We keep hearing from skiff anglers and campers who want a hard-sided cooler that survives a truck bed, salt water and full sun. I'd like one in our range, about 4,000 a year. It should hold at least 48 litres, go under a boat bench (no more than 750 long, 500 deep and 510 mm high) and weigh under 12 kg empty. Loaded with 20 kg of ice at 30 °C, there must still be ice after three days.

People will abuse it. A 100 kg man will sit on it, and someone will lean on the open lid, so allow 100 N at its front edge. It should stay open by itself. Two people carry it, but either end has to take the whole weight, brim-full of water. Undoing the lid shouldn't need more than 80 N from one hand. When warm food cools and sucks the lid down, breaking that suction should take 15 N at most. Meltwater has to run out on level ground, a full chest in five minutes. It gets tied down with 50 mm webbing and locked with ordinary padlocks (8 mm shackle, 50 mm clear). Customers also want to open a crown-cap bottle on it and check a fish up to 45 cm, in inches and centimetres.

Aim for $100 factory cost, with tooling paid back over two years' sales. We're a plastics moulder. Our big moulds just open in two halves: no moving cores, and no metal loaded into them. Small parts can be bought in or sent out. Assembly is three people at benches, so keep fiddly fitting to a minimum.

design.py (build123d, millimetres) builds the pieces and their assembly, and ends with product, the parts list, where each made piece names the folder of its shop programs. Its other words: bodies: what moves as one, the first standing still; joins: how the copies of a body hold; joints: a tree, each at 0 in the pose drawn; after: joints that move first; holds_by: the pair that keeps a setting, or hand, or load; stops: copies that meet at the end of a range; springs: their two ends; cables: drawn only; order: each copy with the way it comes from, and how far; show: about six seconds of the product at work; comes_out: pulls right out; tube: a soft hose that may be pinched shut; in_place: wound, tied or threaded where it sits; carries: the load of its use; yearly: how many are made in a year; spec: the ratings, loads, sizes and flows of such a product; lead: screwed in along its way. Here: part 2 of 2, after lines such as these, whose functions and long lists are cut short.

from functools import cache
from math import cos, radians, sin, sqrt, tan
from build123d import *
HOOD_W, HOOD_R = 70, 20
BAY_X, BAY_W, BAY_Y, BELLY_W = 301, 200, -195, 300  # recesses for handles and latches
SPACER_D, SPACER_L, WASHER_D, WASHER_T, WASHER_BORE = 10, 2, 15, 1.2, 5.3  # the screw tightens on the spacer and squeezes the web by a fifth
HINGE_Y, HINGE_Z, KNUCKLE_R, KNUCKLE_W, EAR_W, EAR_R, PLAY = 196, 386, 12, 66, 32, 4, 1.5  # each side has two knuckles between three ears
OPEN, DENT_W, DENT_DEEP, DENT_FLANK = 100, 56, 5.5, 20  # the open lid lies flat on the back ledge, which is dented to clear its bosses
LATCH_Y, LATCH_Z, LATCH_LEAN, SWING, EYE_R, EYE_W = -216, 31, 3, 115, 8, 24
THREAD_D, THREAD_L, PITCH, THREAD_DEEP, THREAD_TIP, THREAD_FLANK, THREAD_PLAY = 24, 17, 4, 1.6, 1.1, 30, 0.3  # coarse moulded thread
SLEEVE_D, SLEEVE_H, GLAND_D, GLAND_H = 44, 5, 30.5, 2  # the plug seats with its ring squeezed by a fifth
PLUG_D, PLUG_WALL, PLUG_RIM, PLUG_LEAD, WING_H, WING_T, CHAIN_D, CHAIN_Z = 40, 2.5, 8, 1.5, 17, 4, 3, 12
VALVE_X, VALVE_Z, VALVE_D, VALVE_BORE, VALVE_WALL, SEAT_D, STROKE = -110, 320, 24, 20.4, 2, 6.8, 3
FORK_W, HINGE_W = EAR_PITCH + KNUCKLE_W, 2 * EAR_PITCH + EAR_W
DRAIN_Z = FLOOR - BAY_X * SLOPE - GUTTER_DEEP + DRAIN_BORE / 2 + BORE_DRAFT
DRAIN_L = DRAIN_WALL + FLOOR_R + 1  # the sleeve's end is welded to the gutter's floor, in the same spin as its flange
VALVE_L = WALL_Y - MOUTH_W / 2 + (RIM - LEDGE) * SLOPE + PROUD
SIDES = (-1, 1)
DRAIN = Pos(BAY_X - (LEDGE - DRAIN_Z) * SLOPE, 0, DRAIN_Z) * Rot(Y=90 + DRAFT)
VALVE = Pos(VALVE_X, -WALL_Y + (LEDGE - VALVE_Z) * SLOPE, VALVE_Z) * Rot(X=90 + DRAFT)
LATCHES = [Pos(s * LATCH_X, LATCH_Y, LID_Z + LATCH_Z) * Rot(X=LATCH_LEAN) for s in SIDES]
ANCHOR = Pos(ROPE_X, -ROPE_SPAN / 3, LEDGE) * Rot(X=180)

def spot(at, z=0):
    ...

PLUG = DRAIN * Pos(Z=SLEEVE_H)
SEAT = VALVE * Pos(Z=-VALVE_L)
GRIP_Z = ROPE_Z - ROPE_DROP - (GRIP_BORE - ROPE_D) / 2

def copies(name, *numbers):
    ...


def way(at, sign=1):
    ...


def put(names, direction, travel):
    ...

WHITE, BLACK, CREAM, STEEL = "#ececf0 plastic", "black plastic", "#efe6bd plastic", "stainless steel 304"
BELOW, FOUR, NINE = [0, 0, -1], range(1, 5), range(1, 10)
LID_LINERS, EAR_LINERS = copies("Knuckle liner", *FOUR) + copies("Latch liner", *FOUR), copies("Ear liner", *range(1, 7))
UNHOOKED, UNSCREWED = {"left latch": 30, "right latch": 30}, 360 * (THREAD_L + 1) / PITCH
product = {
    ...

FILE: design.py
    "joins": [
        ["Body foam-1", "Body shell-1", "overmould"], ["Lid foam-1", "Lid shell-1", "overmould"],
        # Spin-welded; the valve housing and the liners' ends are seam-welded, and no weld bead is drawn
        *[[c, "Lid shell-1", "weld"] for c in copies("Port cap", 1, 2) + LID_LINERS],
        *[[c, "Body shell-1", "weld"] for c in ("Port cap-3", "Drain sleeve-1", "Valve housing-1", *EAR_LINERS)],
        *[[f"Hinge plug-{k}", f"Ear liner-{ear}", "weld"] for k, ear in zip(FOUR, (3, 1, 4, 6))],
        ["Gasket-1", "Lid shell-1", "press"],
        *[[f"Latch pin-{(k + 1) // 2}", f"Latch liner-{k}", "press"] for k in FOUR],
        ["Valve button-1", "Valve plunger-1", "snap"],
        *[[f"Rope-{k}", other, "linked"] for k in (1, 2) for other in ("Body shell-1", f"Grip-{k}")],
    ],
    "joints": [
        {"name": "lid", "type": "hinge", "on": "chest", "moves": "lid", "at": [0, HINGE_Y, HINGE_Z], "axis": [-1, 0, 0], "range": [0, OPEN], "after": UNHOOKED},
        # At 0 each latch is held by its ball in the socket; a hand stretches it 3.3 mm further to free it, and it stays where it is left
        *[{"name": name, "type": "hinge", "on": "lid", "moves": name, "at": spot(at), "axis": [-1, 0, 0], "range": [0, SWING], "holds_by": [f"Latch-{k}", f"Latch pin-{k}"]}
          for k, name, at in zip((1, 2), UNHOOKED, LATCHES)],
        {"name": "drain", "type": "screw", "on": "chest", "moves": "plug", "at": spot(PLUG), "axis": way(PLUG), "pitch": PITCH, "range": [0, UNSCREWED], "comes_out": True},
        {"name": "valve", "type": "slide", "on": "chest", "moves": "plunger", "at": spot(VALVE), "axis": way(VALVE, -1), "range": [0, STROKE]},
    ],
    "stops": [
        {"joint": "lid", "at": OPEN, "between": ["Lid shell-1", "Body shell-1"]},
        *[{"joint": name, "at": SWING, "between": [f"Latch-{k}", "Lid shell-1"]} for k, name in enumerate(UNHOOKED, 1)],
        {"joint": "valve", "at": STROKE, "between": ["Valve button-1", "Valve housing-1"]},
        {"joint": "drain", "at": 0, "between": ["Drain plug-1", "Drain sleeve-1"]},
    ],
    "springs": [{"copy": "Valve spring-1", "from": ["chest", spot(SEAT, VALVE_WALL)], "to": ["plunger", spot(VALVE)]}],
    "cables": [{"d": CHAIN_D, "finish": STEEL, "through": [
        ["chest", spot(ANCHOR * Pos(Y=WASHER_D / 2 + 1), SPACER_L + 1), [0, -1, -1]],
        ["chest", [BAY_X + 4, -BAY_W / 2 + 12, GRIP_Z], BELOW],
        ["chest", [BAY_X + 8, -BAY_W / 4, DRAIN_Z - 30], [0, 1, 0]],
        ["plug", spot(PLUG, CHAIN_Z), [0, 1, 0]]]}],
    "order": [
        {"put": ["Body shell-1"]},
        {"put": ["Body foam-1"], "in_place": "poured"},
        put(copies("Insert", *NINE), BELOW, 15),
        *[put(EAR_LINERS[3 * k:3 * k + 3], [s, 0, 0], EAR_W + 2) for k, s in enumerate(SIDES)],
        put(["Port cap-3"], BELOW, 10),
        put(["Drain sleeve-1"], way(DRAIN), 50),
        put(["Valve housing-1"], way(VALVE), 70),
        {"group": "plunger", "steps": [{"put": ["Valve plunger-1"]}, put(["Valve ring-1"], way(VALVE), 70)]},
        put(["@plunger"], way(VALVE, -1), 70),
        put(["Valve spring-1"], way(VALVE), 70),
        put(["Valve button-1"], way(VALVE), 15),
        {"group": "plug", "steps": [{"put": ["Drain plug-1"]}, put(["Drain ring-1"], way(DRAIN, -1), 20)]},
        {**put(["@plug"], way(DRAIN), 20), "lead": PITCH, "at": spot(PLUG)},
        put(copies("Foot", 1, 2, 3, 4) + copies("Lock plate", 1, 2), BELOW, 20),
        put(copies("Spacer", 1, 2, 3, 4, 5), BELOW, 15),
        put(copies("Washer", 1, 2, 3, 4, 5), BELOW, 15),
        put(copies("Screw", *NINE), BELOW, 20),
        *[put([f"Grip-{k}"], [s, 0, 0], 40) for k, s in enumerate(SIDES, 1)],
        {"put": copies("Rope", 1, 2), "in_place": "threaded"},
        {"group": "lid", "steps": [
            {"put": ["Lid shell-1"]},
            {"put": ["Lid foam-1"], "in_place": "poured"},
            put(copies("Port cap", 1, 2), [0, 1, 0], 10),
            put(copies("Knuckle liner", 2, 3) + copies("Latch liner", 1, 3), [-1, 0, 0], KNUCKLE_W + 2),
            put(copies("Knuckle liner", 1, 4) + copies("Latch liner", 2, 4), [1, 0, 0], KNUCKLE_W + 2),
            put(["Gasket-1"], BELOW, 20),
        ]},
        put(["@lid"], [0, 0, 1], 40),
        *[put([f"Hinge pin-{k}"], [s, 0, 0], HINGE_W) for k, s in zip((1, 2), SIDES)],
        *[put(copies("Hinge plug", k, k + 2), [s, 0, 0], 10) for k, s in zip((1, 2), SIDES)],
        put(copies("Latch", 1, 2), [0, -1, 0], 40),
        *[put([f"Latch pin-{k}"], [s, 0, 0], HOOD_W) for k, s in zip((1, 2), SIDES)],
    ],
    "show": [
        {"move": {"valve": STROKE}, "seconds": 0.4},
        {"move": {"valve": 0, **UNHOOKED}, "seconds": 0.8},
        {"move": {"lid": OPEN}, "seconds": 2},
        {"move": {"lid": 0}, "seconds": 2},
        {"move": {"left latch": 0, "right latch": 0}, "seconds": 0.8},
    ],
    "carries": [{"on": ["Body shell-1"], "newtons": 550}, {"on": ["Lid shell-1"], "newtons": 1000}],  # full of water; a sitter
    "spec": {
        "size": [665, 454, 462],
        "grams": 10400,
        "loads": [*[{"on": grip, "newtons": 650, "way": BELOW} for grip in copies("Grip", 1, 2)], {"joint": "lid", "newtons": 100}],
        "work": [{"drive": "valve", "by": "finger", "out": "valve", "travel": STROKE}],
        "flows": [
            {"of": "water", "bar": 0.035, "in": spot(DRAIN, 5 - DRAIN_L), "out": spot(PLUG * Pos(Y=GLAND_D / 2), PLUG_RIM / 2 + 1), "open": {"drain": UNSCREWED}, "shut": {"drain": 0}, "bore": 19},
            {"of": "air", "bar": 0.05, "in": spot(VALVE * Pos(X=4.5), -VALVE_L / 2), "out": spot(SEAT, -4 * STROKE), "open": {"valve": STROKE}, "shut": {"valve": 0}},
        ],
    },
}
